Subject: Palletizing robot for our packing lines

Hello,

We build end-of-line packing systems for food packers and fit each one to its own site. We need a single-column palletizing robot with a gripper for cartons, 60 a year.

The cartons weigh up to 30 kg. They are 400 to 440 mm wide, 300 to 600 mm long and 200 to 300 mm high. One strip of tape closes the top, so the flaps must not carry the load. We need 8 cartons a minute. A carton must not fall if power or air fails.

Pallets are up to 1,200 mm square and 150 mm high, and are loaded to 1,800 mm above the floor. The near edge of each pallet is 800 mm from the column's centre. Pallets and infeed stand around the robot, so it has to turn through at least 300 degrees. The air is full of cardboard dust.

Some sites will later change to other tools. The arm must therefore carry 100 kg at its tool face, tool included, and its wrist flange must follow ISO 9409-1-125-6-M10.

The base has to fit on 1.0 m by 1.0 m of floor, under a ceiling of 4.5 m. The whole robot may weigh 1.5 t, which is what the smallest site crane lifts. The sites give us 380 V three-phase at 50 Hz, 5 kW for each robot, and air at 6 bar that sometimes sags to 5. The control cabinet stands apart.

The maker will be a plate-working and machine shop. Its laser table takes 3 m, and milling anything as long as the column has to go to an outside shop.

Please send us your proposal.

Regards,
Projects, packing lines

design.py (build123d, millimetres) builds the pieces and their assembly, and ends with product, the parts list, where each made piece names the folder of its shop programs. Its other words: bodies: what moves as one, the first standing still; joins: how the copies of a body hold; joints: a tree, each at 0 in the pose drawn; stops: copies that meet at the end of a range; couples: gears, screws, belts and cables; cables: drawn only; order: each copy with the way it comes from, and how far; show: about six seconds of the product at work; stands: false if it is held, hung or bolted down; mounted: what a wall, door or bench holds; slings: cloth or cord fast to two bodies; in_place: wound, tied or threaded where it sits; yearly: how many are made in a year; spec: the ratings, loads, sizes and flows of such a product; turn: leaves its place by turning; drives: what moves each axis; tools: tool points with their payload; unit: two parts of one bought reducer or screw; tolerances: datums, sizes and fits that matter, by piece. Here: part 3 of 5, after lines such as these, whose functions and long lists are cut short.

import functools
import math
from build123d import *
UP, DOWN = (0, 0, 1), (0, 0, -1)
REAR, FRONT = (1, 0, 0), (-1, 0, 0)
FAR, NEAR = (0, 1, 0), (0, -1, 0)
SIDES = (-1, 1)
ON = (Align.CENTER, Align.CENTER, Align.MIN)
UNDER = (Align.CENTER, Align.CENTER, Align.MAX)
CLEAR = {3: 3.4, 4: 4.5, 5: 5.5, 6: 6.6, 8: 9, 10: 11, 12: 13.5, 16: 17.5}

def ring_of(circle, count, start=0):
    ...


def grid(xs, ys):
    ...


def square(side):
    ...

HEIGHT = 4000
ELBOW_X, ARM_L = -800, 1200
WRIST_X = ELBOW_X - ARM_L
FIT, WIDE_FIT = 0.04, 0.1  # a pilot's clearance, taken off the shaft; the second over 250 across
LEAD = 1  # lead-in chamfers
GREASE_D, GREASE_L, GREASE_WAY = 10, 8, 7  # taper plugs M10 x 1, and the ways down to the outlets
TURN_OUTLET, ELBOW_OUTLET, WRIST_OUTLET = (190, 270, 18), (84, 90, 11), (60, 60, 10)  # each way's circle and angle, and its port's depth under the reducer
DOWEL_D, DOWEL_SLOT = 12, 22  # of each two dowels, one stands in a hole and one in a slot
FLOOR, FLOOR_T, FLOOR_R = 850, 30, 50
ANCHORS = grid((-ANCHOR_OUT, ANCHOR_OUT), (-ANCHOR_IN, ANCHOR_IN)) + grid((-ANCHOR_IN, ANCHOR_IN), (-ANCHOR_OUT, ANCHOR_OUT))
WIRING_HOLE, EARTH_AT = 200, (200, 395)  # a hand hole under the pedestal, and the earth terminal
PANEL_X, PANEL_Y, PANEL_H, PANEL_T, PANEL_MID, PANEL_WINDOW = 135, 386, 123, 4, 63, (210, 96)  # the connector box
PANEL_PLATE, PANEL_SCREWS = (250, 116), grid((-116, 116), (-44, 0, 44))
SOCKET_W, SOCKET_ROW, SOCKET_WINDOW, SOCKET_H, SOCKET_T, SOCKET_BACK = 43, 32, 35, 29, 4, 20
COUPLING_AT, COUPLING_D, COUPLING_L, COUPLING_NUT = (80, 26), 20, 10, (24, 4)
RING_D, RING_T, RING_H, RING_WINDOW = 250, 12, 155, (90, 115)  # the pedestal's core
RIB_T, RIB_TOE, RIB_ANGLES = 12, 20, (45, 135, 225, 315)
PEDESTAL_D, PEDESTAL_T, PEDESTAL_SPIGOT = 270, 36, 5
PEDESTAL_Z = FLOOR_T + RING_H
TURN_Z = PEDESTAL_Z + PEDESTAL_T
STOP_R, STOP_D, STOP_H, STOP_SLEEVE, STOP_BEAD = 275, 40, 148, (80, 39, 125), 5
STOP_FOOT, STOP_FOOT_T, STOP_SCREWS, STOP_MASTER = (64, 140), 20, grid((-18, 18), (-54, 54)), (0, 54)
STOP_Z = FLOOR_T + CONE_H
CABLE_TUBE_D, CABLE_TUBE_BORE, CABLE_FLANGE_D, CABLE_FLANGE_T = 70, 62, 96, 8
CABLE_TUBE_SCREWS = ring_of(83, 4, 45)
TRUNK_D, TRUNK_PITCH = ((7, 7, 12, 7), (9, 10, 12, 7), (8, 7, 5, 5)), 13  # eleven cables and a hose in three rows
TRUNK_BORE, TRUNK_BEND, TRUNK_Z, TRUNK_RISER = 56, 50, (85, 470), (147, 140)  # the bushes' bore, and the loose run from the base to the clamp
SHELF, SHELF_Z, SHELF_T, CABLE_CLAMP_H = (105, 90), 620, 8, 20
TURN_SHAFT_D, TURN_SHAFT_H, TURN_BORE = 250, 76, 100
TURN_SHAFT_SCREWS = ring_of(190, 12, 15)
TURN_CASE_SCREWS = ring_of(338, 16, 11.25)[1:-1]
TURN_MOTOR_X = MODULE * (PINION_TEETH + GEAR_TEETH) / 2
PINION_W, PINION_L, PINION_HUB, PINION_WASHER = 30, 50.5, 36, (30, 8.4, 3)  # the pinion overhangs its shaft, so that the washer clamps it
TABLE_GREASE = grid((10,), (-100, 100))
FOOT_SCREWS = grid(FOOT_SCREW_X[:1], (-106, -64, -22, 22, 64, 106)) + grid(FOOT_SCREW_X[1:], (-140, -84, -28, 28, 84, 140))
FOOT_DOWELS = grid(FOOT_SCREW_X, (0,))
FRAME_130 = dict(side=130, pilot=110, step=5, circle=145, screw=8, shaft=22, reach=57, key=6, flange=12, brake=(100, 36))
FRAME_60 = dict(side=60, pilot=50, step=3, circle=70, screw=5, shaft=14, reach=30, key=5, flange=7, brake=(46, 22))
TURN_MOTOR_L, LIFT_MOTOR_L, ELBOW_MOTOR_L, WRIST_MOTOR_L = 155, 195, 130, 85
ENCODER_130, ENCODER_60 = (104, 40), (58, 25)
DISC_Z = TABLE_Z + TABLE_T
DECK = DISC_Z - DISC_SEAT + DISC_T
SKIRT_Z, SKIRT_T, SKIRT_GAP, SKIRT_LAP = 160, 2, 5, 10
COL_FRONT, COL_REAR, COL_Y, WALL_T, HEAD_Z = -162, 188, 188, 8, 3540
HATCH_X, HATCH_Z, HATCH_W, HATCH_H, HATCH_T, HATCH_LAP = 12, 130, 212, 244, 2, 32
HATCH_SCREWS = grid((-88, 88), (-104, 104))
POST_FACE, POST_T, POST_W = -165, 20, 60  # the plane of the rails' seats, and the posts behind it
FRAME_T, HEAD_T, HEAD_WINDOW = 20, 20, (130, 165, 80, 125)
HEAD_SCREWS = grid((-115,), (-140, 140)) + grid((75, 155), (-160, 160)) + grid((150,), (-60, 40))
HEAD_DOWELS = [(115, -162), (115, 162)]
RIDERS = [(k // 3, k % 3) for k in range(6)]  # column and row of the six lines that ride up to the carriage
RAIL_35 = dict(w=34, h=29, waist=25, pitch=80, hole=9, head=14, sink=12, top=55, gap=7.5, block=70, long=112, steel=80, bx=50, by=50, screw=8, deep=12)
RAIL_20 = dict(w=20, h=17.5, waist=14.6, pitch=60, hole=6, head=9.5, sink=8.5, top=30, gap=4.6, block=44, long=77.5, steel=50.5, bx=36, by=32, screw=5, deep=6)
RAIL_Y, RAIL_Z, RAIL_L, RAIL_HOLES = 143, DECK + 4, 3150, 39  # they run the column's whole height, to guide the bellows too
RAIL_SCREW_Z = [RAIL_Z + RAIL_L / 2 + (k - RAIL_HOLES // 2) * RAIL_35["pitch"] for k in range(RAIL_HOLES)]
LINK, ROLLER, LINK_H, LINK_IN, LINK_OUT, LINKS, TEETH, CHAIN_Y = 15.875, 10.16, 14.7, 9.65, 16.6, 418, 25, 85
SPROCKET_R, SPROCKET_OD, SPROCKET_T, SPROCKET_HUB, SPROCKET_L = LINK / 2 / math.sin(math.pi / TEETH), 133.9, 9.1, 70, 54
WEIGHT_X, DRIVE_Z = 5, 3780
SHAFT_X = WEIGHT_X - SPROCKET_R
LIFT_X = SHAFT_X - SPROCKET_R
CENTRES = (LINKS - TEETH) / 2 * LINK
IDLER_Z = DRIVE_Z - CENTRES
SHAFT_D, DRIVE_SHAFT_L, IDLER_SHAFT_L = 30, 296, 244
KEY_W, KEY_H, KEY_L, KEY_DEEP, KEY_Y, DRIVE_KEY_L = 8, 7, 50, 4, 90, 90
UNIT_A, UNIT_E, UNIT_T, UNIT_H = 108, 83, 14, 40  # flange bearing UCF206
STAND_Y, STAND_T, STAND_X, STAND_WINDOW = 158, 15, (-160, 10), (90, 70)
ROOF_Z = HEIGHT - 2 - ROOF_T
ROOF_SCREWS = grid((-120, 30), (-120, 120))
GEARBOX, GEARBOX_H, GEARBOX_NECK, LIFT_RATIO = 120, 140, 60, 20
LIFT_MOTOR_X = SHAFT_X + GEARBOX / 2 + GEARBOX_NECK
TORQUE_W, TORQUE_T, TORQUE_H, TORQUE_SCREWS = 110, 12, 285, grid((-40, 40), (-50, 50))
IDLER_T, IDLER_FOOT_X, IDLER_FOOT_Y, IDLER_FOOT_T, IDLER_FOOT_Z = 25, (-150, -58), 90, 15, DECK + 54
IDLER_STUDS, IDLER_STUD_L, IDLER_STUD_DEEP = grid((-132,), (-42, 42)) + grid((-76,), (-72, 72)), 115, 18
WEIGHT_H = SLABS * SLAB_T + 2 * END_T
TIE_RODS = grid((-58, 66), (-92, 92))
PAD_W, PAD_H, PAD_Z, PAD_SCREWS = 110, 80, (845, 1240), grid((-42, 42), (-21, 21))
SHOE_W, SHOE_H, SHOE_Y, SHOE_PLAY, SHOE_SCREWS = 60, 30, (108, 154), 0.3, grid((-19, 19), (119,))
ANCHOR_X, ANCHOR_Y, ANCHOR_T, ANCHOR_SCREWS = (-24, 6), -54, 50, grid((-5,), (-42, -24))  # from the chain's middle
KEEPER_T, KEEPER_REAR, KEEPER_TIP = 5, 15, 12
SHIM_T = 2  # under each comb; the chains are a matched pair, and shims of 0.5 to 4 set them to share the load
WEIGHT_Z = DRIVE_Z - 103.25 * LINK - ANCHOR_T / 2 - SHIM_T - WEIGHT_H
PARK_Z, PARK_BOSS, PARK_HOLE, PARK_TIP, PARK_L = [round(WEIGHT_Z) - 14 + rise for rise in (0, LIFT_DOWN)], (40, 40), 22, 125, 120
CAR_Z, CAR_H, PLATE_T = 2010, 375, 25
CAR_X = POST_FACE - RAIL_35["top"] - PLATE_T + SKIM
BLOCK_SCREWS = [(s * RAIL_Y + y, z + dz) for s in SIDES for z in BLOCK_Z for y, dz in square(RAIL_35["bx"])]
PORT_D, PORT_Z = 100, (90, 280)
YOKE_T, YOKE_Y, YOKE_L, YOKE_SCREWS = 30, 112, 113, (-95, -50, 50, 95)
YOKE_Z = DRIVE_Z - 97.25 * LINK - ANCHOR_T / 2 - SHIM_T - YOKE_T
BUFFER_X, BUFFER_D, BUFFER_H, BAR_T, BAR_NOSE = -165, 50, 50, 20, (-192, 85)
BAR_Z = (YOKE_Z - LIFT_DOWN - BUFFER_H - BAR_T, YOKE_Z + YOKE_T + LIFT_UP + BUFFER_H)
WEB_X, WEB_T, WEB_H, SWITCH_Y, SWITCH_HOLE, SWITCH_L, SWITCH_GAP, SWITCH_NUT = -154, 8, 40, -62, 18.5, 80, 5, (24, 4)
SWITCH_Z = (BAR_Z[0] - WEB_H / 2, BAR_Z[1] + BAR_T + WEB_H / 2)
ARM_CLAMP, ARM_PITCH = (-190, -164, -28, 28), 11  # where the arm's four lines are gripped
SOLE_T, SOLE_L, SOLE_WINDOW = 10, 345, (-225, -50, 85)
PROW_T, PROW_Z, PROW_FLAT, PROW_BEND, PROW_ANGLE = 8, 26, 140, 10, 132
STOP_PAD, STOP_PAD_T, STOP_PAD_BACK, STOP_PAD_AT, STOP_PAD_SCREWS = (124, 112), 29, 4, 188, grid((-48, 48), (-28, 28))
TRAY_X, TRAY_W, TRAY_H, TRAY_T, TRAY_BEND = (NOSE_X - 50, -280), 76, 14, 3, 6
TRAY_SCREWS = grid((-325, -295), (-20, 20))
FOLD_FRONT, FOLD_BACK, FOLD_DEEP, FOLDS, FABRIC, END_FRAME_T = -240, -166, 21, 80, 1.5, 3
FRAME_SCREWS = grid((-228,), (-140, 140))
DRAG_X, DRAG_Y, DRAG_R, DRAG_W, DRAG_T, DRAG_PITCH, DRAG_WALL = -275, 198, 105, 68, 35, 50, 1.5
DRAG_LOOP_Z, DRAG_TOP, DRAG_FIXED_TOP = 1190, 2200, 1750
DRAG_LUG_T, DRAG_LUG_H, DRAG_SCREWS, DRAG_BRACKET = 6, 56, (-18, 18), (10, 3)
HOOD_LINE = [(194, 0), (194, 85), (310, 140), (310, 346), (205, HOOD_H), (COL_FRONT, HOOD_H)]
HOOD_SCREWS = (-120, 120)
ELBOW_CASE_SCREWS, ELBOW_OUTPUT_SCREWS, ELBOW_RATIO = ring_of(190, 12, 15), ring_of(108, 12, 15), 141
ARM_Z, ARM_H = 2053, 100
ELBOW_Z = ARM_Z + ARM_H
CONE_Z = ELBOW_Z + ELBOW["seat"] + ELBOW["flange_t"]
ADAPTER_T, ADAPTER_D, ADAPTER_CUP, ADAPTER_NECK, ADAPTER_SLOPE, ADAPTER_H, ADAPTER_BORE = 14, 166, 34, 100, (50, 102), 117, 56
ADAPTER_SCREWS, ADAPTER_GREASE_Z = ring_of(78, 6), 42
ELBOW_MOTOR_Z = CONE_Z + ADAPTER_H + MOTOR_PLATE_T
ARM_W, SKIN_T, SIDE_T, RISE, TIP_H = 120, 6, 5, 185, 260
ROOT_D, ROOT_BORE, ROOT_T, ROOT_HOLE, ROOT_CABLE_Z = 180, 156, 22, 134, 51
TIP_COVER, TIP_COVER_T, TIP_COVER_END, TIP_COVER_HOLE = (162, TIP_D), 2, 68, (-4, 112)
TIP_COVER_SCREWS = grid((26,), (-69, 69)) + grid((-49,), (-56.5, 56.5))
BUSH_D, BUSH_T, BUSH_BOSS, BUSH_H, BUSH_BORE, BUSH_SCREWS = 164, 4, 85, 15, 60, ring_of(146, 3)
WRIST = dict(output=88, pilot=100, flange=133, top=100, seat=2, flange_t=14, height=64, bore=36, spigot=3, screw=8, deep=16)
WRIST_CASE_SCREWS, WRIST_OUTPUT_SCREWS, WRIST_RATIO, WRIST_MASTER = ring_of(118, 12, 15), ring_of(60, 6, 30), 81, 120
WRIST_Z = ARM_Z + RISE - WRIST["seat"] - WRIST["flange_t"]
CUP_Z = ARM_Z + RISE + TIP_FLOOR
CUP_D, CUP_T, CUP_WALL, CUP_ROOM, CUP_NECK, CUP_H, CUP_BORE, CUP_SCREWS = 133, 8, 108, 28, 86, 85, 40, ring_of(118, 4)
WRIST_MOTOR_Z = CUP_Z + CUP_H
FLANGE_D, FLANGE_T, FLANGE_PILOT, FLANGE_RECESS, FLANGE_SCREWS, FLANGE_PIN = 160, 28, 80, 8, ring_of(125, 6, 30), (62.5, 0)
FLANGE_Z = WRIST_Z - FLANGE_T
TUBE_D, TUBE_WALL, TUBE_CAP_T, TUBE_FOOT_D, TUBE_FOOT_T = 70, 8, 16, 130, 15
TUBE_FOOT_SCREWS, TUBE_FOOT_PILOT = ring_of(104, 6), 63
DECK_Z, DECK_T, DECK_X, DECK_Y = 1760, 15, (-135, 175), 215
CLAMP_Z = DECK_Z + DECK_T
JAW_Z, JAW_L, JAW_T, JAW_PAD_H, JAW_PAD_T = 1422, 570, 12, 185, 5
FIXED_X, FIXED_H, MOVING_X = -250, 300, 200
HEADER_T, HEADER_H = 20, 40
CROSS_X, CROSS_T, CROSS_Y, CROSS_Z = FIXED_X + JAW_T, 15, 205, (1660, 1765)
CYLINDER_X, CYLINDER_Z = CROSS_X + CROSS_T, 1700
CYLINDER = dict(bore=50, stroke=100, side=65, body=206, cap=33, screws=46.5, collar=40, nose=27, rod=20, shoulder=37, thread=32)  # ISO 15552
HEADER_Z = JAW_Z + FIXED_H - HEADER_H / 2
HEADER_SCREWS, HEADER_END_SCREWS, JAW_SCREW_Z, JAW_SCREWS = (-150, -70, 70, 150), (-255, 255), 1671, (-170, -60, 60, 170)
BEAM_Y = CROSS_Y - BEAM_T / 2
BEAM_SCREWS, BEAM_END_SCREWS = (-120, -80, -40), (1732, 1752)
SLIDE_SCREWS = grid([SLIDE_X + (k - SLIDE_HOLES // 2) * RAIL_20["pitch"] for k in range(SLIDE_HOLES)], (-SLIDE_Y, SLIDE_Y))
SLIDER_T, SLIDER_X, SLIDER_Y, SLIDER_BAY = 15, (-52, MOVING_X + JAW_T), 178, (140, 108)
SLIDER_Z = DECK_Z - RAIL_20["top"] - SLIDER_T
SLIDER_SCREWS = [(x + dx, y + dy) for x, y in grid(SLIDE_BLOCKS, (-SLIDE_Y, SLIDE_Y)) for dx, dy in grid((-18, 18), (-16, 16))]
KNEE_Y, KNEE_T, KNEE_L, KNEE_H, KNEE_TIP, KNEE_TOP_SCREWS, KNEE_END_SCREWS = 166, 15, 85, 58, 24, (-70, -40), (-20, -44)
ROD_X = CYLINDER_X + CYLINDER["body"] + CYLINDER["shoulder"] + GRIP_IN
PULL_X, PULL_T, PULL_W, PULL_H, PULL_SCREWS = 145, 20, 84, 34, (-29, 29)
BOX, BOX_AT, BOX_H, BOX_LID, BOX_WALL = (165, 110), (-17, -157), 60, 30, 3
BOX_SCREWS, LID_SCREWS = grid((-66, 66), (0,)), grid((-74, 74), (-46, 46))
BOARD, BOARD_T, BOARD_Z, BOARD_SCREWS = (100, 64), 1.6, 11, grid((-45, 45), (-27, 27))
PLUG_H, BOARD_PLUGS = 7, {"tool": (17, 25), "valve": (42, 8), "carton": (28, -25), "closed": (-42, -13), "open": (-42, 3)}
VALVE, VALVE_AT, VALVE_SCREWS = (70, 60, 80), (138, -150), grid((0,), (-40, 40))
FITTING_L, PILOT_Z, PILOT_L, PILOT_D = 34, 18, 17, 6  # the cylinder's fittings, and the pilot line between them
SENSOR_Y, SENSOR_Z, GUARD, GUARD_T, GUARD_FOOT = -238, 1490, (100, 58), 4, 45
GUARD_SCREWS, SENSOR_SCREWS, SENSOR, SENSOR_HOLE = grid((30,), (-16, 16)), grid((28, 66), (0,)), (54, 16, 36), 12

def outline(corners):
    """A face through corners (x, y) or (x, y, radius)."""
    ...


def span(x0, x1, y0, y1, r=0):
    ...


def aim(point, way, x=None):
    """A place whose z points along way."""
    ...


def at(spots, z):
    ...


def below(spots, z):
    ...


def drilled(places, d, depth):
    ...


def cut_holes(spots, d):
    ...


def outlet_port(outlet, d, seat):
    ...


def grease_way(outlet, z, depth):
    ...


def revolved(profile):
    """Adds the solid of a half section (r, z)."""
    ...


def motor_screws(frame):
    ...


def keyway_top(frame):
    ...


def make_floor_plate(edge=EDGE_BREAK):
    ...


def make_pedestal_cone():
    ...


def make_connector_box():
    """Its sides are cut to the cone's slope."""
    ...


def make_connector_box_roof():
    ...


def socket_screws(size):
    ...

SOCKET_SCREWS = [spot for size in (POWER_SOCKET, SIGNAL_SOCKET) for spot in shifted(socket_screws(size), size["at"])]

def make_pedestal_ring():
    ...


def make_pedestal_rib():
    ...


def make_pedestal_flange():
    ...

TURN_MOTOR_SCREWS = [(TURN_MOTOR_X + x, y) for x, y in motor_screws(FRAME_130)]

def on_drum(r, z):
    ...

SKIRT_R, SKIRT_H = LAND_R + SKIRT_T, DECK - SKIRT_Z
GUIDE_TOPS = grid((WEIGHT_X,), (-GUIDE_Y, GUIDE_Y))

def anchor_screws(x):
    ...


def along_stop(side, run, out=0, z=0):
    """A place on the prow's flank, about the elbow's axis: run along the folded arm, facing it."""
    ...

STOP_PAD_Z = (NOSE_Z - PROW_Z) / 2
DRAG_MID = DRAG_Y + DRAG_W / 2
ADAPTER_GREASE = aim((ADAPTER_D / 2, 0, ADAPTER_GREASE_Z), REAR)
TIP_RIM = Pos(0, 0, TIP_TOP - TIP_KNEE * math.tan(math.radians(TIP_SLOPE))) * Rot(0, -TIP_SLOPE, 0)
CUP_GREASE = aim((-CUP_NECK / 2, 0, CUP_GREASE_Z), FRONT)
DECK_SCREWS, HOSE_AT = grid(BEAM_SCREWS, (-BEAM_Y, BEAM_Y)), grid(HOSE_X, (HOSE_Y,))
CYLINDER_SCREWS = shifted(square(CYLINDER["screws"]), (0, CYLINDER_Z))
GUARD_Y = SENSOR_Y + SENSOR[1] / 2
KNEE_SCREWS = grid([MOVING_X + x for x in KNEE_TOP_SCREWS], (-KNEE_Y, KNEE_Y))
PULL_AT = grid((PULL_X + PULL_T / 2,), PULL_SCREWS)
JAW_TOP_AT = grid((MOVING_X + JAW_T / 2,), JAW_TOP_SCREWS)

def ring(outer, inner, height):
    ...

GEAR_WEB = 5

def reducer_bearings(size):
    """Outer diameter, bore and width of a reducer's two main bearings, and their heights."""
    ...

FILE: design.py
def reducer_case(size, screws, screw, sunk):
    """A cycloidal reducer's case, over its output face on z = 0; cranks, discs and pins are left undrawn."""
    seat, top, r = size["seat"], size["height"], (size["top"] - FIT) / 2
    (outer, bore, width), heights = reducer_bearings(size)
    low = [((size["pilot"] - FIT) / 2 - LEAD, 4), ((size["pilot"] - FIT) / 2, 4 + LEAD), ((size["pilot"] - FIT) / 2, seat)] if seat > 4 else []
    with BuildPart() as case:
        revolved([(size["output"] / 2 + 0.2, min(seat, 4)), *low, (size["flange"] / 2, seat), (size["flange"] / 2, seat + size["flange_t"]), (r, seat + size["flange_t"]),
                  (r, top - 8), (r - 1.6, top - 8), (r - 1.6, top - 5.2), (r, top - 5.2), (r, top - LEAD), (r - LEAD, top), (bore / 2 + 4, top), (bore / 2 + 4, 10), (size["output"] / 2 + 0.2, 10)])
        for z in heights:
            drilled([Pos(0, 0, z + width)], outer, width)
        drilled(below(screws, seat), CLEAR[screw], size["flange_t"])
        if sunk:
            drilled(below(screws, seat), 9.5, screw + 0.5)
    return case.part


def reducer_output(size, screws, shaft_d, outlet):
    (outer, bore, width), heights = reducer_bearings(size)
    r, top = bore / 2 - 0.05, heights[1] + width
    with BuildPart() as output:
        revolved([(0, size["spigot"] + 1), (size["bore"] / 2, size["spigot"] + 1), (size["bore"] / 2, 0), (size["output"] / 2, 0), (size["output"] / 2, 9.5), (r + 3, 9.5), (r + 3, heights[0] - 0.05), (r, heights[0] - 0.05),
                  (r, top + 0.05), (r + 3, top + 0.05), (r + 3, top + 3), (shaft_d / 2 + 0.2, top + 3), (shaft_d / 2 + 0.2, top / 2), (0, top / 2)])
        drilled(below(screws, 0), size["screw"], size["deep"])
        grease_way(outlet, top + 3, top + 3)
    return output.part


def input_gear(frame, length):
    """A reducer's input gear, keyed on the motor's shaft, in the motor's coordinates; its teeth are plain."""
    r, top, reach = frame["shaft"] / 2, -frame["step"] - 2, frame["reach"]
    with BuildPart() as gear:
        revolved([(0, -length), (r, -length), (r, -reach - 8), (r + 7, -reach - 4), (r + 7, top), (r, top), (r, -reach), (0, -reach)])
        counterbore = HEAD_D[frame["screw"]] + 0.5
        drilled(below([(0, 0)], -length), CLEAR[frame["screw"]], length)
        drilled(below([(0, 0)], -length), counterbore, length - reach - GEAR_WEB)
        with BuildSketch(Plane.XY.offset(top)):
            add(span(0, keyway_top(frame), -frame["key"] / 2, frame["key"] / 2))
        extrude(amount=-reach - top, mode=Mode.SUBTRACT)
    return gear.part


def make_lift_gearbox_case():
    """About its hollow output shaft, which runs along y."""
    face = LIFT_MOTOR_X - SHAFT_X
    with BuildPart() as case:
        Box(GEARBOX, GEARBOX, GEARBOX_H)
        chamfer(case.edges().filter_by(Axis.Y), 6)
        with BuildSketch(Plane.YZ.offset(GEARBOX / 2)):
            Circle(GEARBOX / 2 - 2)
        extrude(amount=GEARBOX_NECK)
        with BuildSketch(Plane.YZ.offset(face)):
            RectangleRounded(FRAME_130["side"], FRAME_130["side"], 9)
        extrude(amount=-20)
        drilled([aim((0, GEARBOX / 2, 0), FAR)], 50.2, GEARBOX)
        drilled([aim((0, GEARBOX / 2 - 20, 0), FAR)], 100, GEARBOX - 40)
        drilled([aim((face, 0, 0), REAR)], FRAME_130["pilot"], FRAME_130["step"] + 1)
        drilled([aim((face, 0, 0), REAR)], 40, face - 20)
        drilled([aim((face, y, z), REAR) for y, z in motor_screws(FRAME_130)], 8, 18)
        drilled([aim((-GEARBOX / 2, y, z), FRONT) for y, z in TORQUE_SCREWS], 8, 16)
    return case.part


def make_lift_gearbox_output():
    with BuildPart() as output:
        Cylinder(25, GEARBOX + 4)
        Cylinder(46, GEARBOX - 40.4)
        Cylinder(SHAFT_D / 2, GEARBOX + 4, mode=Mode.SUBTRACT)
        with Locations((0, SHAFT_D / 2)):
            Box(KEY_W, 2 * (KEY_H - KEY_DEEP + 0.3), GEARBOX + 4, mode=Mode.SUBTRACT)
    return output.part


UNIT_RIM = 39.7
UNIT_GRUB = aim((0, SHAFT_D / 2 + 5, UNIT_H - 4.5), FAR)


def make_bearing_unit_housing():
    with BuildPart() as housing:
        with BuildSketch():
            RectangleRounded(UNIT_A, UNIT_A, (UNIT_A - UNIT_E) / 2)
            cut_holes(square(UNIT_E), 12)
        extrude(amount=UNIT_T)
        with Locations((0, 0, UNIT_T)):
            Cone(39.5, 37, 17, align=ON)
        drilled([Pos(0, 0, UNIT_H)], UNIT_RIM + 0.1, UNIT_H)
        drilled(below([(0, 0)], 0), 62, 8)
    return housing.part


def make_bearing_unit_ring():
    with BuildPart() as inner:
        with Locations((0, 0, 2)):
            add(ring(UNIT_RIM, SHAFT_D, UNIT_H - 2))
        drilled([UNIT_GRUB], 6, UNIT_RIM / 2)
    return inner.part


def make_sprocket():
    """A tooth gap and the keyway point along +y."""
    seat = 0.505 * ROLLER
    with BuildPart() as sprocket:
        with BuildSketch(Plane.XY.offset(-SPROCKET_T / 2)):
            Circle(SPROCKET_OD / 2)
            with PolarLocations(SPROCKET_R, TEETH, 90):
                Circle(seat, mode=Mode.SUBTRACT)
                add(outline([(-2, -seat * 0.9), (6, -seat - 3), (6, seat + 3), (-2, seat * 0.9)]), mode=Mode.SUBTRACT)
        extrude(amount=SPROCKET_T)
        with Locations((0, 0, KEY_Y - CHAIN_Y)):
            Cylinder(SPROCKET_HUB / 2, SPROCKET_L)
        Cylinder(SHAFT_D / 2, 3 * SPROCKET_L, mode=Mode.SUBTRACT)
        with Locations((0, SHAFT_D / 2)):
            Box(KEY_W, 2 * (KEY_H - KEY_DEEP + 0.3), 3 * SPROCKET_L, mode=Mode.SUBTRACT)
        drilled([aim((0, SPROCKET_HUB / 2, SET_SCREW_Y - CHAIN_Y), FAR)], 8, SPROCKET_HUB / 2)
    return sprocket.part


SET_SCREW_Y = CHAIN_Y + 15


def make_lift_chain():
    """About the drive sprocket, hanging along -y; the link plates are drawn as two bands."""
    run, rollers = (LINKS - TEETH) / 2, []
    for k in range(LINKS):
        side, s = (1, k + 0.75) if k < LINKS / 2 else (-1, k + 0.75 - LINKS / 2)
        a = max(s - run, 0) * 2 * math.pi / TEETH
        x, y = -SPROCKET_R * math.cos(a), CENTRES / 2 - min(s, run) * LINK - SPROCKET_R * math.sin(a)
        rollers.append((side * x, side * y - CENTRES / 2))
    with BuildPart() as chain:
        with BuildSketch(Plane.XY.offset(LINK_IN / 2), Plane.XY.offset(-LINK_OUT / 2)):
            with Locations((0, -CENTRES / 2)):
                SlotCenterToCenter(CENTRES, 2 * SPROCKET_R + LINK_H, rotation=90)
                SlotCenterToCenter(CENTRES, 2 * SPROCKET_R - LINK_H, rotation=90, mode=Mode.SUBTRACT)
        extrude(amount=(LINK_OUT - LINK_IN) / 2)
        with Locations(*rollers):
            Cylinder(ROLLER / 2, LINK_IN)
    return chain.part


def parallel_key(length):
    with BuildPart() as key:
        with BuildSketch():
            SlotOverall(length, KEY_W, rotation=90)
        extrude(amount=KEY_H)
    return key.part


def rail_section(size, play):
    w, n, h = size["w"] / 2 + play, size["waist"] / 2 + play, size["h"]
    half = [(w, -play), (w, h * 0.45), (n, h * 0.58), (n, h * 0.68), (w, h * 0.8), (w, h * 0.95 + play), (w - h * 0.05, h + play)]
    return outline(half + [(-y, z) for y, z in half[::-1]])


def profile_rail(size, holes, length):
    with BuildPart() as rail:
        with BuildSketch(Plane.YZ):
            add(rail_section(size, 0))
        extrude(amount=length / 2, both=True)
        with Locations((0, 0, size["h"])):
            with GridLocations(size["pitch"], 1, holes, 1):
                CounterBoreHole(size["hole"] / 2, size["head"] / 2, size["sink"])
    return rail.part


def rail_block(size):
    with BuildPart() as block:
        with Locations((0, 0, size["gap"])):
            Box(size["steel"], size["block"], size["top"] - size["gap"], align=ON)
            Box(size["long"], size["block"] * 0.97, (size["top"] - size["gap"]) * 0.95, align=ON)
        with BuildSketch(Plane.YZ):
            add(rail_section(size, 0.15))
        extrude(amount=size["long"], both=True, mode=Mode.SUBTRACT)
        drilled(at(grid((-size["bx"] / 2, size["bx"] / 2), (-size["by"] / 2, size["by"] / 2)), size["top"]), size["screw"], size["deep"])
    return block.part


def bellows(length):
    """A pleated cover of coated fabric, open toward the column; the guide frames in its folds, which slide on the rails, are left undrawn."""
    def pleat(z, inset):
        x, y = FOLD_FRONT + inset, COL_Y - inset
        corners = [(FOLD_BACK, -y), (x, -y), (x, y), (FOLD_BACK, y), (FOLD_BACK, y - FABRIC), (x + FABRIC, y - FABRIC), (x + FABRIC, FABRIC - y), (FOLD_BACK, FABRIC - y)]
        return Wire.make_polygon([(*c, z) for c in corners])
    with BuildPart() as cover:
        add(Solid.make_loft([pleat(length * k / 2 / FOLDS, FOLD_DEEP * (k % 2)) for k in range(2 * FOLDS + 1)], ruled=True), clean=False)
    return cover.part


def make_drag_chain():
    """About the centre of its loop, in the plane of the loop; the moving strand is on -x."""
    moving, fixed = DRAG_TOP - DRAG_LOOP_Z, DRAG_FIXED_TOP - DRAG_LOOP_Z
    links, s = [], DRAG_PITCH
    while s < moving + math.pi * DRAG_R + fixed - DRAG_PITCH:
        a = min(max(s - moving, 0) / DRAG_R, math.pi)
        links.append(Pos(0, max(moving - s, s - moving - math.pi * DRAG_R, 0)) * Rot(0, 0, math.degrees(a)) * Pos(-DRAG_R, 0))
        s += DRAG_PITCH

    def band(t):
        out, inn = DRAG_R + t / 2, DRAG_R - t / 2
        with BuildSketch() as face:
            with BuildLine():
                Polyline((-out, 0), (-out, moving), (-inn, moving), (-inn, 0))
                ThreePointArc((-inn, 0), (0, -inn), (inn, 0))
                Polyline((inn, 0), (inn, fixed), (out, fixed), (out, 0))
                ThreePointArc((out, 0), (0, -out), (-out, 0))
            make_face()
        return face.sketch
    with BuildPart() as chain:
        extrude(band(DRAG_T), amount=DRAG_W / 2, both=True)
        extrude(band(DRAG_T - 2 * DRAG_WALL), amount=DRAG_W / 2 - DRAG_WALL, both=True, mode=Mode.SUBTRACT)
        with Locations(*links):
            Box(DRAG_T + 6, DRAG_PITCH * 0.5, DRAG_W - 2 * DRAG_WALL, mode=Mode.SUBTRACT)  # between the cross bars
            with Locations((DRAG_T / 2, 0), (-DRAG_T / 2, 0)):
                Box(8, 8, DRAG_W, rotation=(0, 0, 45), mode=Mode.SUBTRACT)  # where the links meet
            with Locations((0, 0, DRAG_W / 2), (0, 0, -DRAG_W / 2)):
                Cylinder(8, 4, mode=Mode.SUBTRACT)  # pivots
    return chain.part


BRACKET_SCREWS = [aim((DRAG_T / 2 + DRAG_BRACKET[0], y, 0), REAR) for y in DRAG_SCREWS]


def make_drag_chain_bracket():
    """About the chain's last link, with its back toward +x."""
    back, cheek = DRAG_BRACKET
    with BuildPart() as bracket:
        with BuildSketch():
            add(span(-DRAG_T / 2, DRAG_T / 2 + back, -DRAG_W / 2 - cheek, DRAG_W / 2 + cheek, 1))
            add(span(-DRAG_T, DRAG_T / 2, -DRAG_W / 2, DRAG_W / 2), mode=Mode.SUBTRACT)
        extrude(amount=DRAG_LUG_H / 2, both=True)
        drilled(BRACKET_SCREWS, 6, back)
    return bracket.part


def rubber_buffer(d, height, stud, length):
    with BuildPart() as buffer:
        Cylinder(d / 2, height, align=ON)
        fillet(buffer.edges().group_by(Axis.Z)[-1], d / 12)
        Cylinder(stud / 2, length, align=UNDER)
    return buffer.part


def make_lifting_point():
    """Its hub turns on the screw and its bow swings on the hub; it is drawn pulled toward +x."""
    with BuildPart() as point:
        with BuildSketch(Plane.XY.offset(25)):
            SlotCenterToCenter(110, 88)
            SlotCenterToCenter(110, 60, mode=Mode.SUBTRACT)
            add(span(-120, -14, -50, 50), mode=Mode.SUBTRACT)
        extrude(amount=14)
        chamfer(point.edges().filter_by(Axis.Z, reverse=True), 4)
        revolved([(0, -36), (10, -36), (12, -34), (12, 0), (29, 0), (29, 44), (27, 46), (0, 46)])
        with Locations((0, 0, 32)):
            Cylinder(6, 92, rotation=(90, 0, 0))
        hexagon_socket(46, 14, 12)
    return point.part


def make_limit_switch():
    """Its sensing face lies on z = 0."""
    with BuildPart() as switch:
        Cylinder(9, SWITCH_L, align=UNDER)
    return switch.part


def thin_nut(d, across, height):
    with BuildPart() as nut:
        with BuildSketch():
            RegularPolygon(across / 2, 6, major_radius=False)
            Circle(d / 2, mode=Mode.SUBTRACT)
        extrude(amount=height)
    return nut.part


def make_grease_plug():
    with BuildPart() as plug:
        Cylinder(GREASE_D / 2, GREASE_L, align=UNDER)
        hexagon_socket(0, 5, 4)
    return plug.part


def make_port_plug():
    with BuildPart() as plug:
        revolved([(0, 0), (PORT_D / 2 - 2, 0), (PORT_D / 2 - 2, -18), (PORT_D / 2 - 1, -18), (PORT_D / 2 + 0.4, -14), (PORT_D / 2 + 0.4, 0), (PORT_D / 2 + 3, 0), (PORT_D / 2 + 3, 2), (0, 2)])
    return plug.part


def bulkhead_socket(size):
    """A heavy-duty connector's housing with its insert, whose back stands through the plate; contacts and levers are left undrawn."""
    with BuildPart() as socket:
        with BuildSketch():
            RectangleRounded(size["long"], SOCKET_W, 4)
        extrude(amount=SOCKET_T)
        with BuildSketch():
            RectangleRounded(size["window"] + 8, SOCKET_W, 4)
        extrude(amount=SOCKET_H)
        with BuildSketch():
            RectangleRounded(size["window"] - 1, SOCKET_WINDOW - 1, 2)
        extrude(amount=-SOCKET_BACK)
        with BuildSketch(Plane.XY.offset(SOCKET_H)):
            RectangleRounded(size["window"] + 2, SOCKET_W - 6, 2)
        extrude(amount=-SOCKET_H / 2, mode=Mode.SUBTRACT)
        drilled(at(socket_screws(size), SOCKET_T), CLEAR[4], SOCKET_T)
    return socket.part


def make_air_coupling():
    """A quick coupling's plug, with a push-in fitting behind the wall."""
    with BuildPart() as coupling:
        with BuildSketch():
            RegularPolygon(12, 6, major_radius=False)
        extrude(amount=5)
        revolved([(0, -20), (8, -20), (8, -COUPLING_L), (COUPLING_D / 2, -COUPLING_L), (COUPLING_D / 2, 0), (6, 0), (6, 11), (4.8, 12), (4.8, 14), (6, 15), (6, 17), (5, 18), (5, 23), (0, 23)])
        drilled([Pos(0, 0, 23)], 7.2, 43)
        drilled(below([(0, 0)], -20), 8.2, 12)
    return coupling.part


def make_trunk_bush():
    """Its rounded lips keep the twisting lines off the steel."""
    r, bore = (CABLE_TUBE_BORE + FIT) / 2, TRUNK_BORE / 2
    with BuildPart() as bush:
        revolved([(bore, -12, 1.5), (r - LEAD, -12), (r, LEAD - 12), (r, 0), (r + 4, 0), (r + 4, 6), (bore, 6, 5)])
    return bush.part


def riser_spot(column, row):
    """Where a line of the trunk rises in the column's far rear corner."""
    return TRUNK_RISER[0] + TRUNK_PITCH * (row - 1), TRUNK_RISER[1] - TRUNK_PITCH * (column - 1.5)


RIDER_D = [TRUNK_D[row][column] for column, row in RIDERS]
TRUNK_HOLES = [(riser_spot(column, row), d) for row, sizes in enumerate(TRUNK_D) for column, d in enumerate(sizes)]
ARM_HOLES = [((sum(ARM_CLAMP[:2]) / 2, ARM_PITCH * (1.5 - k)), d) for k, d in enumerate(RIDER_D[:4])]
EXIT_HOLES = [(TRUNK_PITCH * (row - 1), TRUNK_PITCH * (column - 0.5)) for column, row in RIDERS]


def cable_clamp(window, holes):
    with BuildPart() as clamp:
        with BuildSketch():
            offset(span(*window, 8), 0.4)
            for place, d in holes:
                cut_holes([place], d)
        extrude(amount=CABLE_CLAMP_H)
    return clamp.part


def grommet(hole, panel, spots):
    """Its panel lies under z = 0, and its raised end wall grips each line."""
    r = hole / 2 + 0.2
    with BuildPart() as part:
        revolved([(r - 3, -panel - 2), (r + 3, -panel - 2), (r + 3, -panel), (r, -panel), (r, 0), (r + 3, 0), (r + 3, 2), (r + 1, 10), (0, 10), (0, 5), (r - 3, 5)])
        for (x, z), d in zip(spots, RIDER_D):
            drilled([Pos(x, -z, 10)], d, 5)
    return part.part


def push_in_bush(hole, bore):
    with BuildPart() as part:
        revolved([(bore / 2, -8), (hole / 2 + 0.2, -8), (hole / 2 + 0.2, 0), (hole / 2 + 2, 0), (hole / 2 + 1, 2), (bore / 2, 2)])
    return part.part


CYLINDER_PORTS = (CYLINDER["cap"] / 2, CYLINDER["body"] - CYLINDER["cap"] / 2)


def make_cylinder_body():
    """Its rear face lies on z = 0, and its ports face +x."""
    c = CYLINDER
    with BuildPart() as body:
        with BuildSketch(Plane.XY, Plane.XY.offset(c["body"] - c["cap"])):
            RectangleRounded(c["side"], c["side"], 6.5)
        extrude(amount=c["cap"])
        with BuildSketch():
            RectangleRounded(c["side"] - 3, c["side"] - 3, 8)
        extrude(amount=c["body"])
        with Locations((0, 0, -4)):
            Cylinder(c["collar"] / 2 - 0.1, c["body"] + c["nose"] + 4, align=ON)
        drilled([Pos(0, 0, c["body"] - c["cap"])], c["bore"], c["body"] - 2 * c["cap"])
        drilled([Pos(0, 0, c["body"] + c["nose"])], c["rod"] + 0.2, c["nose"] + c["cap"])
        drilled(below(square(c["screws"]), 0), 8, 16)
        drilled([aim((c["side"] / 2, 0, z), REAR) for z in CYLINDER_PORTS], 13.16, 10)
    return body.part


def make_cylinder_rod():
    """Its shoulder lies on z = 0."""
    c = CYLINDER
    tail = c["cap"] - c["body"] - c["shoulder"] + 0.1
    piston = tail + c["body"] - 2 * c["cap"] - c["stroke"] - 0.2
    with BuildPart() as rod:
        revolved([(0, tail), (c["bore"] / 2 - 0.1, tail), (c["bore"] / 2 - 0.1, piston), (c["rod"] / 2, piston), (c["rod"] / 2, 0), (8, 0), (8, c["thread"]), (0, c["thread"])])
    return rod.part


JOINT_L = PULL_X - ROD_X


def make_floating_joint():
    with BuildPart() as joint:
        revolved([(8, 0), (13, 0), (13, 22), (21, 24), (21, JOINT_L - 12), (12, JOINT_L - 9), (12, JOINT_L), (8, JOINT_L), (8, JOINT_L + 18), (0, JOINT_L + 18), (0, 34), (8, 34)])
    return joint.part


def port_fitting(d, branch):
    """A push-in fitting for a cylinder's port; its swivelling branch, toward the side branch of y, takes the pilot line."""
    side_port = aim((0, branch * PILOT_L, PILOT_Z), (0, branch, 0))
    with BuildPart() as fitting:
        with BuildSketch():
            RegularPolygon(d / 2 + 1, 6, major_radius=False)
        extrude(amount=8)
        Cylinder(d / 2, FITTING_L, align=ON)
        Cylinder(6.58, 8, align=UNDER)
        with Locations(side_port):
            Cylinder(6, PILOT_L, align=UNDER)
        drilled([Pos(0, 0, FITTING_L)], 8.2, FITTING_L + 8)
        drilled([side_port], PILOT_D + 0.2, 10)
    return fitting.part


def make_cylinder_switch():
    with BuildPart() as switch:
        Box(28, 6, 6, align=ON)
    return switch.part


BOX_GLANDS = [((-BOX_AT[0], BOX[1] / 2, 44), FAR), ((-BOX[0] / 2, -22, 36), FRONT), ((BOX[0] / 2, BOARD_PLUGS["valve"][1], 38), REAR), ((BOX[0] / 2, -30, 40), REAR)]

def make_junction_box():
    with BuildPart() as box:
        with BuildSketch():
            RectangleRounded(*BOX, 5)
        extrude(amount=BOX_H)
        with BuildSketch(Plane.XY.offset(BOX_WALL)):
            RectangleRounded(BOX[0] - 2 * BOX_WALL, BOX[1] - 2 * BOX_WALL, 2)
            cut_holes(LID_SCREWS, 14)
        extrude(amount=BOX_H, mode=Mode.SUBTRACT)
        with Locations(*at(BOARD_SCREWS, 0)):
            Cylinder(3.5, BOARD_Z, align=ON)
        drilled(at(BOARD_SCREWS, BOARD_Z), 3, 7)
        drilled(at(LID_SCREWS, BOX_H), 4, 12)
        drilled(at(BOX_SCREWS, BOX_WALL), CLEAR[4], BOX_WALL)
        drilled([aim(p, way) for p, way in BOX_GLANDS], 16, BOX_WALL)
    return box.part


def make_junction_box_lid():
    with BuildPart() as lid:
        with BuildSketch():
            RectangleRounded(*BOX, 5)
        extrude(amount=BOX_LID)
        fillet(lid.edges().group_by(Axis.Z)[-1], 2)
        with BuildSketch():
            RectangleRounded(BOX[0] - 2 * BOX_WALL, BOX[1] - 2 * BOX_WALL, 2)
            cut_holes(LID_SCREWS, 14)
        extrude(amount=BOX_LID - BOX_WALL, mode=Mode.SUBTRACT)
        drilled(at(LID_SCREWS, BOX_LID), CLEAR[4], BOX_LID)
        drilled(at(LID_SCREWS, BOX_LID), 8, BOX_LID - 8)
    return lid.part


def make_box_gland():
    with BuildPart() as gland:
        with BuildSketch():
            RegularPolygon(10, 6, major_radius=False)
        extrude(amount=5)
        Cylinder(9, 18, align=ON)
        Cylinder(8, 8, align=UNDER)
        drilled([Pos(0, 0, 18)], 11, 26)
    return gland.part


VALVE_PORTS, PRESSURE_SWITCH = [(-18, 63), (-20, 30), (20, 30)], (18, 63)  # supply, the two lines to the cylinder, and the switch on the supply


def make_valve_unit():
    w, d, h = VALVE
    with BuildPart() as valve:
        Box(w / 2, d + 36, 5, align=ON)
        Box(w, d, h * 0.55, align=ON)
        with Locations((-w / 4, 0, 0), (w / 4 + 1, 0, 0)):
            Box(w / 2 - 4, d - 8, h, align=ON)  # regulator and coils
        drilled(at(VALVE_SCREWS, 5), CLEAR[5], 5)
        for x, z in VALVE_PORTS + [PRESSURE_SWITCH]:
            with Locations(aim((x, d / 2 - 6, z), FAR)):
                Cylinder(7.5, 20, align=ON)
    return valve.part


def make_pressure_gauge():
    with BuildPart() as gauge:
        Cylinder(19, 16, align=ON)
        chamfer(gauge.edges().group_by(Axis.Z)[-1], 2)
    return gauge.part


def make_carton_sensor():
    """Its lens faces -x, and its side lies on y = 0."""
    w, t, h = SENSOR
    with BuildPart() as sensor:
        with Locations((sum(x for x, _ in SENSOR_SCREWS) / 2, -t / 2, 0)):
            Box(w, t, h)
        with Locations(aim((4, -t / 2, 0), REAR)):
            Cylinder(7, 18, align=ON)
        drilled([aim((x, -t, z), NEAR) for x, z in SENSOR_SCREWS], CLEAR[4], t)
    return sensor.part


# ---- Standard parts
KEY_SIZE = {3: 2.5, 4: 3, 5: 4, 6: 5, 8: 6, 10: 8, 12: 10, 16: 14}
HEAD_D = {3: 5.5, 4: 7, 5: 8.5, 6: 10, 8: 13, 10: 16, 12: 18, 16: 24}
BUTTON = {3: (5.7, 1.65, 2), 5: (9.5, 2.75, 3), 6: (10.5, 3.3, 4), 8: (14, 4.4, 5)}
WASHER = {6: (12, 6.4, 1.6), 8: (16, 8.4, 1.6), 10: (20, 10.5, 2), 12: (24, 13, 2.5), 20: (37, 21, 3)}
NUT = {10: (16, 8.4), 12: (18, 10.8), 16: (24, 14.8), 20: (30, 18)}


def hexagon_socket(z, across, depth):
    extrude(Plane.XY.offset(z) * outline(ring_of(across / math.cos(math.pi / 6), 6)), amount=-depth, mode=Mode.SUBTRACT)


@functools.cache
def standard(name):
    """A catalogue part by its name."""
    kind, size = name.split()
    d, *rest = [int(v) for v in size.lstrip("M").split("x")]
    length = rest[0] if rest else 0
    shank = [(0, -length), (d / 2 - 0.6, -length), (d / 2, 0.6 - length), (d / 2, 0)]
    with BuildPart() as part:
        if kind == "ISO4762":
            revolved(shank + [(HEAD_D[d] / 2, 0), (HEAD_D[d] / 2, 0.9 * d), (HEAD_D[d] / 2 - 0.1 * d, d), (0, d)])
            hexagon_socket(d, KEY_SIZE[d], 0.55 * d)
        elif kind == "ISO7380":
            head, high, key = BUTTON[d]
            revolved(shank + [(head / 2, 0), (head / 2, 0.15 * high), (0.45 * head, 0.4 * high), (0.22 * head, high), (0, high)])
            hexagon_socket(high, key, 0.6 * high)
        elif kind == "ISO4017":
            revolved(shank + [(0, 0)])
            extrude(outline(ring_of(NUT[d][0] / math.cos(math.pi / 6), 6)), amount=0.625 * d)
        elif kind == "ISO4026":
            revolved(shank + [(0, 0)])
            hexagon_socket(0, d / 2, 0.4 * length)
        elif kind == "ROD":
            revolved(shank + [(0, 0)])
        elif kind == "ISO2338":
            revolved([(0, 0), (0.4 * d, 0), (d / 2, 0.1 * d), (d / 2, length - 0.1 * d), (0.4 * d, length), (0, length)])
        elif kind == "ISO7089":
            add(ring(*WASHER[d]))
        elif kind == "ISO4032":
            extrude(outline(ring_of(NUT[d][0] / math.cos(math.pi / 6), 6)), amount=NUT[d][1])
            drilled([Pos(0, 0, NUT[d][1])], d, NUT[d][1])
    return part.part


# ---- Where things stand
def side(x, y, z):
    """A plate's x and y along the product's x and z; its thickness runs toward -y."""
    return aim((x, y, z), NEAR)


def front(x, y, z):
    """A plate's x and y along the product's y and z; its thickness runs toward +x."""
    return aim((x, y, z), REAR)


def across(x, y, z, s):
    """On a cross shaft, facing the side s, with y up."""
    return aim((x, y, z), (0, s, 0), (-s, 0, 0))


def within(frame, places):
    return [frame * place for place in places]


CARRIAGE, ARM, CLAMP = Pos(CAR_X, 0, CAR_Z), Pos(ELBOW_X, 0, ARM_Z), Pos(WRIST_X, 0, 0)
TURN_REDUCER, ELBOW_REDUCER, WRIST_REDUCER = Pos(0, 0, TURN_Z), Pos(ELBOW_X, 0, ELBOW_Z), Pos(WRIST_X, 0, WRIST_Z)
PANEL = across(0, PANEL_Y + PANEL_T, FLOOR_T + PANEL_MID, 1)
AIR_COUPLING, STOP = PANEL * Pos(*COUPLING_AT), Pos(STOP_R, 0, STOP_Z)
TURN_MOTOR = Pos(TURN_MOTOR_X, 0, DISC_Z) * Rot(0, 0, -90)
LIFT_MOTOR = aim((LIFT_MOTOR_X, 0, DRIVE_Z), REAR)
ELBOW_MOTOR = Pos(ELBOW_X, 0, ELBOW_MOTOR_Z)
WRIST_MOTOR = Pos(WRIST_X, 0, WRIST_MOTOR_Z) * Rot(0, 0, 90)
DRIVE, IDLER = Pos(SHAFT_X, 0, DRIVE_Z), Pos(SHAFT_X, 0, IDLER_Z) * Rot(0, 180, 0)
WEIGHT, HEAD_TOP = Pos(WEIGHT_X, 0, WEIGHT_Z), HEAD_Z + HEAD_T
PROW = Pos(ELBOW_X, 0, CAR_Z + PROW_Z)
JUNCTION_BOX, VALVE_UNIT = CLAMP * Pos(*BOX_AT, CLAMP_Z), CLAMP * Pos(*VALVE_AT, CLAMP_Z)
CYLINDER_BODY = CLAMP * aim((CYLINDER_X, 0, CYLINDER_Z), REAR)
GUARD_AT = CLAMP * Pos(MOVING_X + JAW_T, GUARD_Y, SENSOR_Z)
HALF_TURN = {1: Rot(0, 0, 0), -1: Rot(0, 0, 180)}
SPROCKETS = [shaft_at * across(0, s * CHAIN_Y, 0, s) for shaft_at in (DRIVE, IDLER) for s in SIDES]
BEARING_UNITS = [DRIVE * across(0, s * STAND_Y, 0, -s) for s in SIDES] + [IDLER * across(0, s * IDLER_T / 2, 0, s) for s in SIDES]
SHOES = [WEIGHT * Pos(0, 0, z) * HALF_TURN[s] for z in (-SHOE_H, WEIGHT_H) for s in SIDES]
SHOE_SEATS = [shoe * place for shoe in SHOES[:2] for place in below(SHOE_SCREWS, 0)] + [shoe * place for shoe in SHOES[2:] for place in at(SHOE_SCREWS, SHOE_H)]
ANCHOR_SEATS = [(LIFT_X, YOKE_Z + YOKE_T), (WEIGHT_X, WEIGHT_Z + WEIGHT_H)]
SHIMS, CHAIN_ANCHORS, KEEPERS = ([aim((x, s * CHAIN_Y, z + up), (0, 0, s)) for x, z in ANCHOR_SEATS for s in SIDES] for up in (SHIM_T / 2, SHIM_T + ANCHOR_T / 2, SHIM_T + ANCHOR_T + KEEPER_T / 2))
BUFFERS = [Pos(BUFFER_X, 0, BAR_Z[0] + BAR_T), aim((BUFFER_X, 0, BAR_Z[1]), DOWN)]
TIP = ARM * Pos(-ARM_L, 0, RISE)
# Each reducer is filled at its top, and the old grease leaves at its bottom.
GREASE_PLUGS = [*at(TABLE_GREASE, DISC_Z), Pos(ELBOW_X, 0, CONE_Z) * ADAPTER_GREASE, CLAMP * Pos(0, 0, CUP_Z) * CUP_GREASE, outlet_port(TURN_OUTLET, PEDESTAL_D, TURN_Z),
                ELBOW_REDUCER * outlet_port(ELBOW_OUTLET, ROOT_D, 0), WRIST_REDUCER * outlet_port(WRIST_OUTLET, FLANGE_D, 0)]


def sockets(motor, frame, length, encoder):
    """A motor's power and encoder sockets."""
    return motor * aim((frame["side"] * 0.625, 0, length - frame["side"] * 0.2), REAR), motor * aim((encoder[0] * 0.72, 0, length + encoder[1] / 2), REAR)


ELBOW_SOCKETS = sockets(ELBOW_MOTOR, FRAME_130, ELBOW_MOTOR_L, ENCODER_130)
PINION = TURN_MOTOR * Pos(0, 0, -FRAME_130["step"] - 2 - PINION_L)
STOP_PADS = [PROW * along_stop(s, STOP_PAD_AT, z=STOP_PAD_Z) for s in SIDES]
FRAME_Z = (DECK, CAR_Z - END_FRAME_T, CAR_Z + CAR_H, ROOF_Z - END_FRAME_T)
LIMIT_SWITCHES = [aim((CAR_X + PLATE_T + SWITCH_GAP, SWITCH_Y, z), FRONT) for z in SWITCH_Z]
CYLINDER_SWITCHES = [CLAMP * aim((CYLINDER_X + x, 1.5 - CYLINDER["side"] / 2, CYLINDER_Z), NEAR) for x in (55, 150)]
GLANDS = [JUNCTION_BOX * aim(p, way) for p, way in BOX_GLANDS]
FITTINGS = [CYLINDER_BODY * aim((CYLINDER["side"] / 2, 0, z), REAR) for z in CYLINDER_PORTS]
DRAG_FIXED_X, DRAG_LUG_OFF = DRAG_X + 2 * DRAG_R, DRAG_T / 2 + DRAG_BRACKET[0]
DRAG_ENDS = [Pos(x, DRAG_MID, z - DRAG_LUG_H / 2) * HALF_TURN[s] for x, z, s in ((DRAG_FIXED_X, DRAG_FIXED_TOP, 1), (DRAG_X, DRAG_TOP, -1))]

# Screws, nuts and pins: the standard, and each copy's place. Those that carry a link are of class 12.9; all that ride on the column and screw into metal have thread lock.
FASTENERS = {
    "Anchor nut": ("ISO4032 M20", at(ANCHORS, FLOOR_T + WASHER[20][2])),
    "Earth washer": ("ISO7089 M8", at([EARTH_AT], FLOOR_T)),
    "Earth screw": ("ISO4762 M8x20", at([EARTH_AT], FLOOR_T + WASHER[8][2])),
    "Connector plate screw": ("ISO7380 M5x10", within(PANEL, at(PANEL_SCREWS, 0))),
    "Socket screw": ("ISO4762 M4x10", within(PANEL, at(SOCKET_SCREWS, SOCKET_T))),
    "Stop screw": ("ISO4762 M12x45", within(STOP, at(STOP_SCREWS, STOP_FOOT_T))),
    "Cable tube screw": ("ISO4762 M5x16", at(CABLE_TUBE_SCREWS, TURN_Z + PEDESTAL_SPIGOT + CABLE_FLANGE_T)),
    "Turn shaft screw": ("ISO4762 M12x80", at(TURN_SHAFT_SCREWS, TURN_Z + TURN_SHAFT_H - 16)),
    "Turn case screw": ("ISO4762 M12x40", at(TURN_CASE_SCREWS, DISC_Z - 13)),
    "Pinion screw, thread lock": ("ISO7380 M8x16", within(PINION, below([(0, 0)], -PINION_WASHER[2]))),
    "Turn motor screw": ("ISO4762 M8x25", at(TURN_MOTOR_SCREWS, DISC_Z + FRAME_130["flange"])),
    "Foot dowel": (f"ISO2338 {DOWEL_D}x40", at(FOOT_DOWELS, DECK - 40)),
    "Foot screw": ("ISO4762 M16x45", at(FOOT_SCREWS, DECK)),
    "Skirt screw": ("ISO7380 M6x12", on_drum(SKIRT_R, DECK - SKIRT_LAP)),
    "Rail screw": ("ISO4762 M8x35", [aim((POST_FACE - RAIL_35["h"] + RAIL_35["sink"], s * RAIL_Y, z), FRONT) for s in SIDES for z in RAIL_SCREW_Z]),
    "Guide pad screw": ("ISO7380 M8x25", [aim((WEIGHT_X + x, s * COL_Y, z + dz), (0, s, 0)) for s in SIDES for z in PAD_Z for x, dz in PAD_SCREWS]),
    "Guide top screw": ("ISO4762 M8x35", at(GUIDE_TOPS, HEAD_TOP)),
    "Access cover screw": ("ISO7380 M6x10", [side(HATCH_X + x, -COL_Y - HATCH_T, DECK + HATCH_Z + z) for x, z in HATCH_SCREWS]),
    "Idler stud": (f"ROD M12x{IDLER_STUD_L}", at(IDLER_STUDS, DECK - IDLER_STUD_DEEP + IDLER_STUD_L)),
    "Lower idler washer": ("ISO7089 M12", at(IDLER_STUDS, IDLER_FOOT_Z - WASHER[12][2])),
    "Lower idler nut": ("ISO4032 M12", at(IDLER_STUDS, IDLER_FOOT_Z - WASHER[12][2] - NUT[12][1])),
    "Upper idler washer": ("ISO7089 M12", at(IDLER_STUDS, IDLER_FOOT_Z + IDLER_FOOT_T)),
    "Upper idler nut": ("ISO4032 M12", at(IDLER_STUDS, IDLER_FOOT_Z + IDLER_FOOT_T + WASHER[12][2])),
    "Idler bearing screw": ("ISO4762 M10x70", within(BEARING_UNITS[2], at(square(UNIT_E), UNIT_T))),
    "Idler bearing washer": ("ISO7089 M10", within(BEARING_UNITS[3], at(square(UNIT_E), UNIT_T))),
    "Idler bearing nut": ("ISO4032 M10", within(BEARING_UNITS[3], at(square(UNIT_E), UNIT_T + WASHER[10][2]))),
    "Drive bearing screw": ("ISO4762 M10x40", [unit * place for unit in BEARING_UNITS[:2] for place in below(square(UNIT_E), -STAND_T)]),
    "Drive bearing nut": ("ISO4032 M10", [unit * place for unit in BEARING_UNITS[:2] for place in at(square(UNIT_E), UNIT_T)]),
    "Drive set screw": ("ISO4026 M8x16", [DRIVE * Pos(0, s * SET_SCREW_Y, SHAFT_D / 2 - KEY_DEEP + KEY_H + 16) for s in SIDES]),
    "Idler set screw": ("ISO4026 M8x16", [IDLER * Pos(0, s * SET_SCREW_Y, SHAFT_D / 2 - KEY_DEEP + KEY_H + 16) for s in SIDES]),
    "Drive grub screw": ("ISO4026 M6x5", [unit * UNIT_GRUB for unit in BEARING_UNITS[:2]]),
    "Idler grub screw": ("ISO4026 M6x5", [unit * UNIT_GRUB for unit in BEARING_UNITS[2:]]),
    "Lift gear screw, thread lock": ("ISO4762 M8x20", within(LIFT_MOTOR, below([(0, 0)], -FRAME_130["reach"] - GEAR_WEB))),
    "Elbow gear screw, thread lock": ("ISO4762 M8x20", within(ELBOW_MOTOR, below([(0, 0)], -FRAME_130["reach"] - GEAR_WEB))),
    "Wrist gear screw, thread lock": ("ISO4762 M5x12", within(WRIST_MOTOR, below([(0, 0)], -FRAME_60["reach"] - GEAR_WEB))),
    "Torque plate screw": ("ISO4762 M8x25", [DRIVE * aim((-GEARBOX / 2 - TORQUE_T, y, z), FRONT) for y, z in TORQUE_SCREWS]),
    "Lift motor screw": ("ISO4762 M8x25", within(LIFT_MOTOR, at(motor_screws(FRAME_130), FRAME_130["flange"]))),
    "Head dowel": (f"ISO2338 {DOWEL_D}x30", at(HEAD_DOWELS, HEAD_Z - 15)),
    "Head screw": ("ISO4762 M12x40", at(HEAD_SCREWS, HEAD_TOP)),
    "Head cover screw": ("ISO7380 M6x12", at(ROOF_SCREWS, HEIGHT) + [aim((HOOD_LINE[0][0], y, HEAD_Z + HEAD_T / 2), REAR) for y in HOOD_SCREWS]),
    "Tie rod": (f"ROD M16x{WEIGHT_H + 40}", within(WEIGHT, at(TIE_RODS, WEIGHT_H + 20))),
    "Tie rod nut": ("ISO4032 M16", within(WEIGHT, below(TIE_RODS, 0) + at(TIE_RODS, WEIGHT_H))),
    "Shoe washer": ("ISO7089 M6", SHOE_SEATS),
    "Shoe screw": ("ISO4762 M6x45", [seat * Pos(0, 0, WASHER[6][2]) for seat in SHOE_SEATS]),
    "Parking screw": (f"ISO4017 M20x{PARK_L}", [aim((PARK_TIP + PARK_L, 0, z), REAR) for z in PARK_Z]),
    "Parking nut": ("ISO4032 M20", [aim((COL_REAR, 0, z), REAR) for z in PARK_Z]),
    "Anchor screw": ("ISO4762 M8x70", [place for x, z in ANCHOR_SEATS for place in at(anchor_screws(x), z + SHIM_T + ANCHOR_T + KEEPER_T)]),
    "Block screw": ("ISO4762 M8x35", [CARRIAGE * aim((0, y, z), FRONT) for y, z in BLOCK_SCREWS]),
    "Yoke screw": ("ISO4762 M10x45", [aim((CAR_X, y, YOKE_Z + YOKE_T / 2), FRONT) for y in YOKE_SCREWS]),
    "Stop pad screw": ("ISO7380 M6x12", [pad * place for pad in STOP_PADS for place in at(STOP_PAD_SCREWS, STOP_PAD_BACK)]),
    "Tray screw, thread lock": ("ISO7380 M5x10", within(CARRIAGE, at(TRAY_SCREWS, SOLE_T + TRAY_T))),
    "Bellows screw, thread lock": ("ISO7380 M5x10", at(FRAME_SCREWS, FRAME_Z[0] + END_FRAME_T) + below(FRAME_SCREWS, FRAME_Z[3])),
    "Carriage bellows screw, thread lock": ("ISO7380 M5x10", below(FRAME_SCREWS, FRAME_Z[1]) + at(FRAME_SCREWS, FRAME_Z[2] + END_FRAME_T)),
    "Fixed chain screw": ("ISO7380 M6x12", [DRAG_ENDS[0] * place * Pos(0, 0, DRAG_LUG_T) for place in BRACKET_SCREWS]),
    "Moving chain screw": ("ISO7380 M6x12", [DRAG_ENDS[1] * place * Pos(0, 0, DRAG_LUG_T) for place in BRACKET_SCREWS]),
    "Elbow case screw": ("ISO4762 M10x55", within(Pos(ELBOW_X, 0), at(ELBOW_CASE_SCREWS, CONE_Z + ADAPTER_T))),
    "Elbow plate screw": ("ISO4762 M6x20", within(ELBOW_MOTOR, at(ADAPTER_SCREWS, -FRAME_130["step"] - 7))),
    "Elbow motor screw": ("ISO4762 M8x25", within(ELBOW_MOTOR, at(motor_screws(FRAME_130), FRAME_130["flange"]))),
    "Elbow output screw": ("ISO4762 M10x35", within(ELBOW_REDUCER, below(ELBOW_OUTPUT_SCREWS, -ROOT_T))),
    "Bush screw": ("ISO7380 M5x10", within(ARM, below(BUSH_SCREWS, -BUSH_T))),
    "Wrist case screw": ("ISO4762 M5x25", within(WRIST_REDUCER, below(WRIST_CASE_SCREWS, WRIST["seat"] + 5.5))),
    "Wrist adapter screw": ("ISO4762 M5x20", within(CLAMP, at(CUP_SCREWS, CUP_Z + CUP_T))),
    "Tip cover screw": ("ISO7380 M3x8", within(TIP * TIP_RIM, at(TIP_COVER_SCREWS, TIP_COVER_T))),
    "Wrist motor screw": ("ISO4762 M5x16", within(WRIST_MOTOR, at(motor_screws(FRAME_60), FRAME_60["flange"]))),
    "Wrist output screw": ("ISO4762 M8x25", within(CLAMP, below(WRIST_OUTPUT_SCREWS, FLANGE_Z + FLANGE_RECESS + 9))),
    "Flange dowel": ("ISO2338 10x30", within(CLAMP, at([FLANGE_PIN], FLANGE_Z - 12))),
    "Flange screw": ("ISO4762 M10x35", within(CLAMP, below(FLANGE_SCREWS, FLANGE_Z - TUBE_CAP_T))),
    "Tube foot screw": ("ISO4762 M8x30", within(CLAMP, at(TUBE_FOOT_SCREWS, CLAMP_Z + TUBE_FOOT_T))),
    "Slide rail screw": ("ISO4762 M5x20", within(CLAMP, below(SLIDE_SCREWS, DECK_Z - RAIL_20["h"] + RAIL_20["sink"]))),
    "Beam screw": ("ISO4762 M8x20", within(CLAMP, at(DECK_SCREWS, CLAMP_Z - 8.5))),
    "Cross member screw": ("ISO4762 M8x30", [CLAMP * aim((CROSS_X, y, z), FRONT) for y, z in grid((-BEAM_Y, BEAM_Y), BEAM_END_SCREWS)]),
    "Cylinder screw": ("ISO4762 M8x20", [CLAMP * aim((CROSS_X + 8.5, y, z), FRONT) for y, z in CYLINDER_SCREWS]),
    "Fixed jaw screw": ("ISO4762 M8x25", [CLAMP * aim((FIXED_X, y, JAW_SCREW_Z), FRONT) for y in JAW_SCREWS]),
    "Header screw": ("ISO4762 M8x45", [CLAMP * aim((FIXED_X - HEADER_T, y, HEADER_Z), FRONT) for y in HEADER_SCREWS]),
    "Header end screw": ("ISO4762 M8x30", [CLAMP * aim((FIXED_X - HEADER_T, y, HEADER_Z), FRONT) for y in HEADER_END_SCREWS]),
    "Slider screw": ("ISO4762 M5x20", within(CLAMP, below(SLIDER_SCREWS, SLIDER_Z))),
    "Knee screw": ("ISO4762 M8x30", within(CLAMP, at(KNEE_SCREWS, SLIDER_Z + SLIDER_T)) + [CLAMP * aim((MOVING_X + JAW_T, y, SLIDER_Z + z), REAR) for y, z in grid((-KNEE_Y, KNEE_Y), KNEE_END_SCREWS)]),
    "Pull lug screw": ("ISO4762 M8x30", within(CLAMP, at(PULL_AT, SLIDER_Z + SLIDER_T))),
    "Moving jaw screw": ("ISO4762 M6x25", within(CLAMP, at(JAW_TOP_AT, SLIDER_Z + SLIDER_T))),
    "Sensor bracket screw": ("ISO7380 M5x12", [GUARD_AT * aim((GUARD_T, y, z), REAR) for y, z in GUARD_SCREWS]),
    "Sensor screw": ("ISO4762 M4x20", [GUARD_AT * aim((x, -SENSOR[1], z), NEAR) for x, z in SENSOR_SCREWS]),
    "Box screw": ("ISO4762 M4x12", within(JUNCTION_BOX, at(BOX_SCREWS, BOX_WALL))),
    "Board screw": ("ISO4762 M3x8", within(JUNCTION_BOX, at(BOARD_SCREWS, BOARD_Z + BOARD_T))),
    "Lid screw": ("ISO4762 M4x16", within(JUNCTION_BOX, at(LID_SCREWS, BOX_H + 8))),
    "Valve screw": ("ISO4762 M5x16", within(VALVE_UNIT, at(VALVE_SCREWS, 5))),
}


def copies(places, piece):
    return [place * piece for place in places]


def fasteners(name):
    return copies(FASTENERS[name][1], standard(FASTENERS[name][0]))


if __name__ == "__main__":
    assembly = Compound(children=[
        make_floor_plate(),  # Floor plate-1
        Pos(0, 0, FLOOR_T) * make_pedestal_ring(),  # Pedestal ring-1
        *copies([Rot(0, 0, a) * side(RING_D / 2, RIB_T / 2, FLOOR_T) for a in RIB_ANGLES], make_pedestal_rib()),  # Pedestal rib
        Pos(0, 0, FLOOR_T) * make_pedestal_cone(),  # Pedestal cone-1
        Pos(0, 0, PEDESTAL_Z) * make_pedestal_flange(),  # Pedestal flange-1
        Pos(0, 0, FLOOR_T) * make_connector_box(),  # Connector box-1
        Pos(0, 0, FLOOR_T + PANEL_H) * make_connector_box_roof(),  # Connector box roof-1
